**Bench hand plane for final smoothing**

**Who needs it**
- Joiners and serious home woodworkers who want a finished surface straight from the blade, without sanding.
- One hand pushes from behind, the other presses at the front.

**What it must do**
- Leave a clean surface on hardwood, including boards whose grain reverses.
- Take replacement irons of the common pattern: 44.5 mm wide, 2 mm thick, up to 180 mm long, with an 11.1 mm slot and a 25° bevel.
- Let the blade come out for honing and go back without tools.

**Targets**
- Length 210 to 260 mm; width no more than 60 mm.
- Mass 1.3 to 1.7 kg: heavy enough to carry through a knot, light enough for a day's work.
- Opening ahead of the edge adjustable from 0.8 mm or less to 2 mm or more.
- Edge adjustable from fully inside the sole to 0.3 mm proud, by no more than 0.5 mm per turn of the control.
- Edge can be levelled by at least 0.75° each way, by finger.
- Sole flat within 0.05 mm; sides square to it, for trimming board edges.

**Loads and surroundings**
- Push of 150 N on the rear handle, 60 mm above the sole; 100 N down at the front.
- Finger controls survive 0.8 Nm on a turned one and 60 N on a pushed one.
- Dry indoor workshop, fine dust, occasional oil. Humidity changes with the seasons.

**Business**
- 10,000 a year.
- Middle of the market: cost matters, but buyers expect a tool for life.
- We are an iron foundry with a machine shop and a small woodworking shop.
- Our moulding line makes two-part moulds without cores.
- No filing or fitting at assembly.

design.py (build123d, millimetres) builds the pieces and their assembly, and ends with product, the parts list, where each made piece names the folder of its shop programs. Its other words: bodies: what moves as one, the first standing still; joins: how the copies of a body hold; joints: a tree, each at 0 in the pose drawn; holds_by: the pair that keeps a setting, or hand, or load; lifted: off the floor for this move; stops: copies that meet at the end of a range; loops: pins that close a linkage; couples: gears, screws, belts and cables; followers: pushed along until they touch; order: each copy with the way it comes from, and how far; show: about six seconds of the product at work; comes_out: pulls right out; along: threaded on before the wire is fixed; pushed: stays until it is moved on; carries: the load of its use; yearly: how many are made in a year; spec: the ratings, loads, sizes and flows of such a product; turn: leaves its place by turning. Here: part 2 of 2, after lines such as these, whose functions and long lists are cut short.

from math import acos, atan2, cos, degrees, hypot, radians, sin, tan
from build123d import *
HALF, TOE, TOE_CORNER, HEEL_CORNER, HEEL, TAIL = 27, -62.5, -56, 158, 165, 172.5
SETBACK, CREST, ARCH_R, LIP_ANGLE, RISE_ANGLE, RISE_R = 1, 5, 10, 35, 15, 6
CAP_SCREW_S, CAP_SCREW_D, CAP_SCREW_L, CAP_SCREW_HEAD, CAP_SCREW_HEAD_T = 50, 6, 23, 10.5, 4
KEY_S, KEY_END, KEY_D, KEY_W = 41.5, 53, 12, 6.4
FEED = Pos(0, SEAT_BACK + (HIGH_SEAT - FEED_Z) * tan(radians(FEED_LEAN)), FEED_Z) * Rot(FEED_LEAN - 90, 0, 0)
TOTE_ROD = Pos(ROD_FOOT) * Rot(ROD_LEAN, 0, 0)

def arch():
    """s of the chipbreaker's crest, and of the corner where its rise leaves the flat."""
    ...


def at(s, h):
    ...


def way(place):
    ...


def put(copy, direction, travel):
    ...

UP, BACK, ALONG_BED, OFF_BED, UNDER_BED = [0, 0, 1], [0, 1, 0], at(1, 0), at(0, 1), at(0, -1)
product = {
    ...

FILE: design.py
    "order": [
        {"put": ["Body-1"]},
        put("Frog adjusting screw-1", way(FEED), 20),
        put("Tote-1", UP, 20),
        {"group": "tote bolt", "steps": [{"put": ["Tote rod-1"]}, put("Barrel nut-1", way(TOTE_ROD), 25)]},  # the nut drives the rod
        put("@tote bolt", way(TOTE_ROD), 110),
        put("Knob rod-1", UP, 15),
        put("Knob-1", UP, 60),
        put("Barrel nut-2", UP, 20),
        {"group": "frog", "steps": [
            {"put": ["Frog-1"]},
            put("Frog clip-1", list(FEED.y_axis.direction), 25),
            put("Clip screw-1", way(FEED), 20),
            put("Depth stud-1", BACK, 15),
            {"group": "wheel", "steps": [{"put": ["Depth wheel-1"]}, put("Yoke-1", UP, 25)]},
            put("@wheel", BACK, 40),
            put("Yoke pin-1", [1, 0, 0], 35),
            {"group": "lever", "steps": [{"put": ["Lateral lever-1"]}, put("Lateral disc-1", OFF_BED, 10)]},
            put("@lever", OFF_BED, 15),
            put("Lever rivet-1", OFF_BED, 15),
        ]},
        put("@frog", list(-FEED.y_axis.direction), 40),
        put(["Frog washer-1", "Frog washer-2"], UP, 30),
        put(["Frog screw-1", "Frog screw-2"], UP, 40),
        put("Cap screw-1", OFF_BED, 20),
        {"group": "blade", "steps": [{"put": ["Iron-1"]}, put("Chipbreaker-1", OFF_BED, 10), put("Chipbreaker screw-1", UNDER_BED, 10)]},
        {"put": ["@blade"], "turn": {"at": [0, 0, 0], "axis": [1, 0, 0], "angle": 6}, "path": [[0, 0, 5], at(0, 22)]},
        {"put": ["Cap-1"], "turn": {"at": at(arch()[0], CREST), "axis": [1, 0, 0], "angle": -1.1}, "path": [at(CAP_SCREW_S - KEY_S, 0), at(0, 25)]},
        put("Thumbscrew-1", OFF_BED, 20),
    ],
    "show": [
        {"move": {"depth": 1800}, "seconds": 1.5},
        {"move": {"depth": -360}, "seconds": 1.5},
        {"move": {"lateral": 10}, "seconds": 0.7},
        {"move": {"lateral": -10}, "seconds": 1},
        {"move": {"lateral": 0, "depth": 0}, "seconds": 1},
    ],

    "carries": [{"on": ["Knob-1"], "newtons": 100}],
    "spec": {
        "size": [2 * HALF, TAIL - TOE, None],
        "grams": 1500,
        "work": [{"drive": "depth", "by": "finger", "out": "blade.slide", "travel": 3}],
        "loads": [{"on": "Tote-1", "newtons": 150, "way": [0, -1, 0], "at": [0, 160, 60]}, {"joint": "clamp", "newton_metres": 0.8}, {"joint": "depth", "newton_metres": 0.8}, {"joint": "lateral", "newtons": 60}],
    },
}
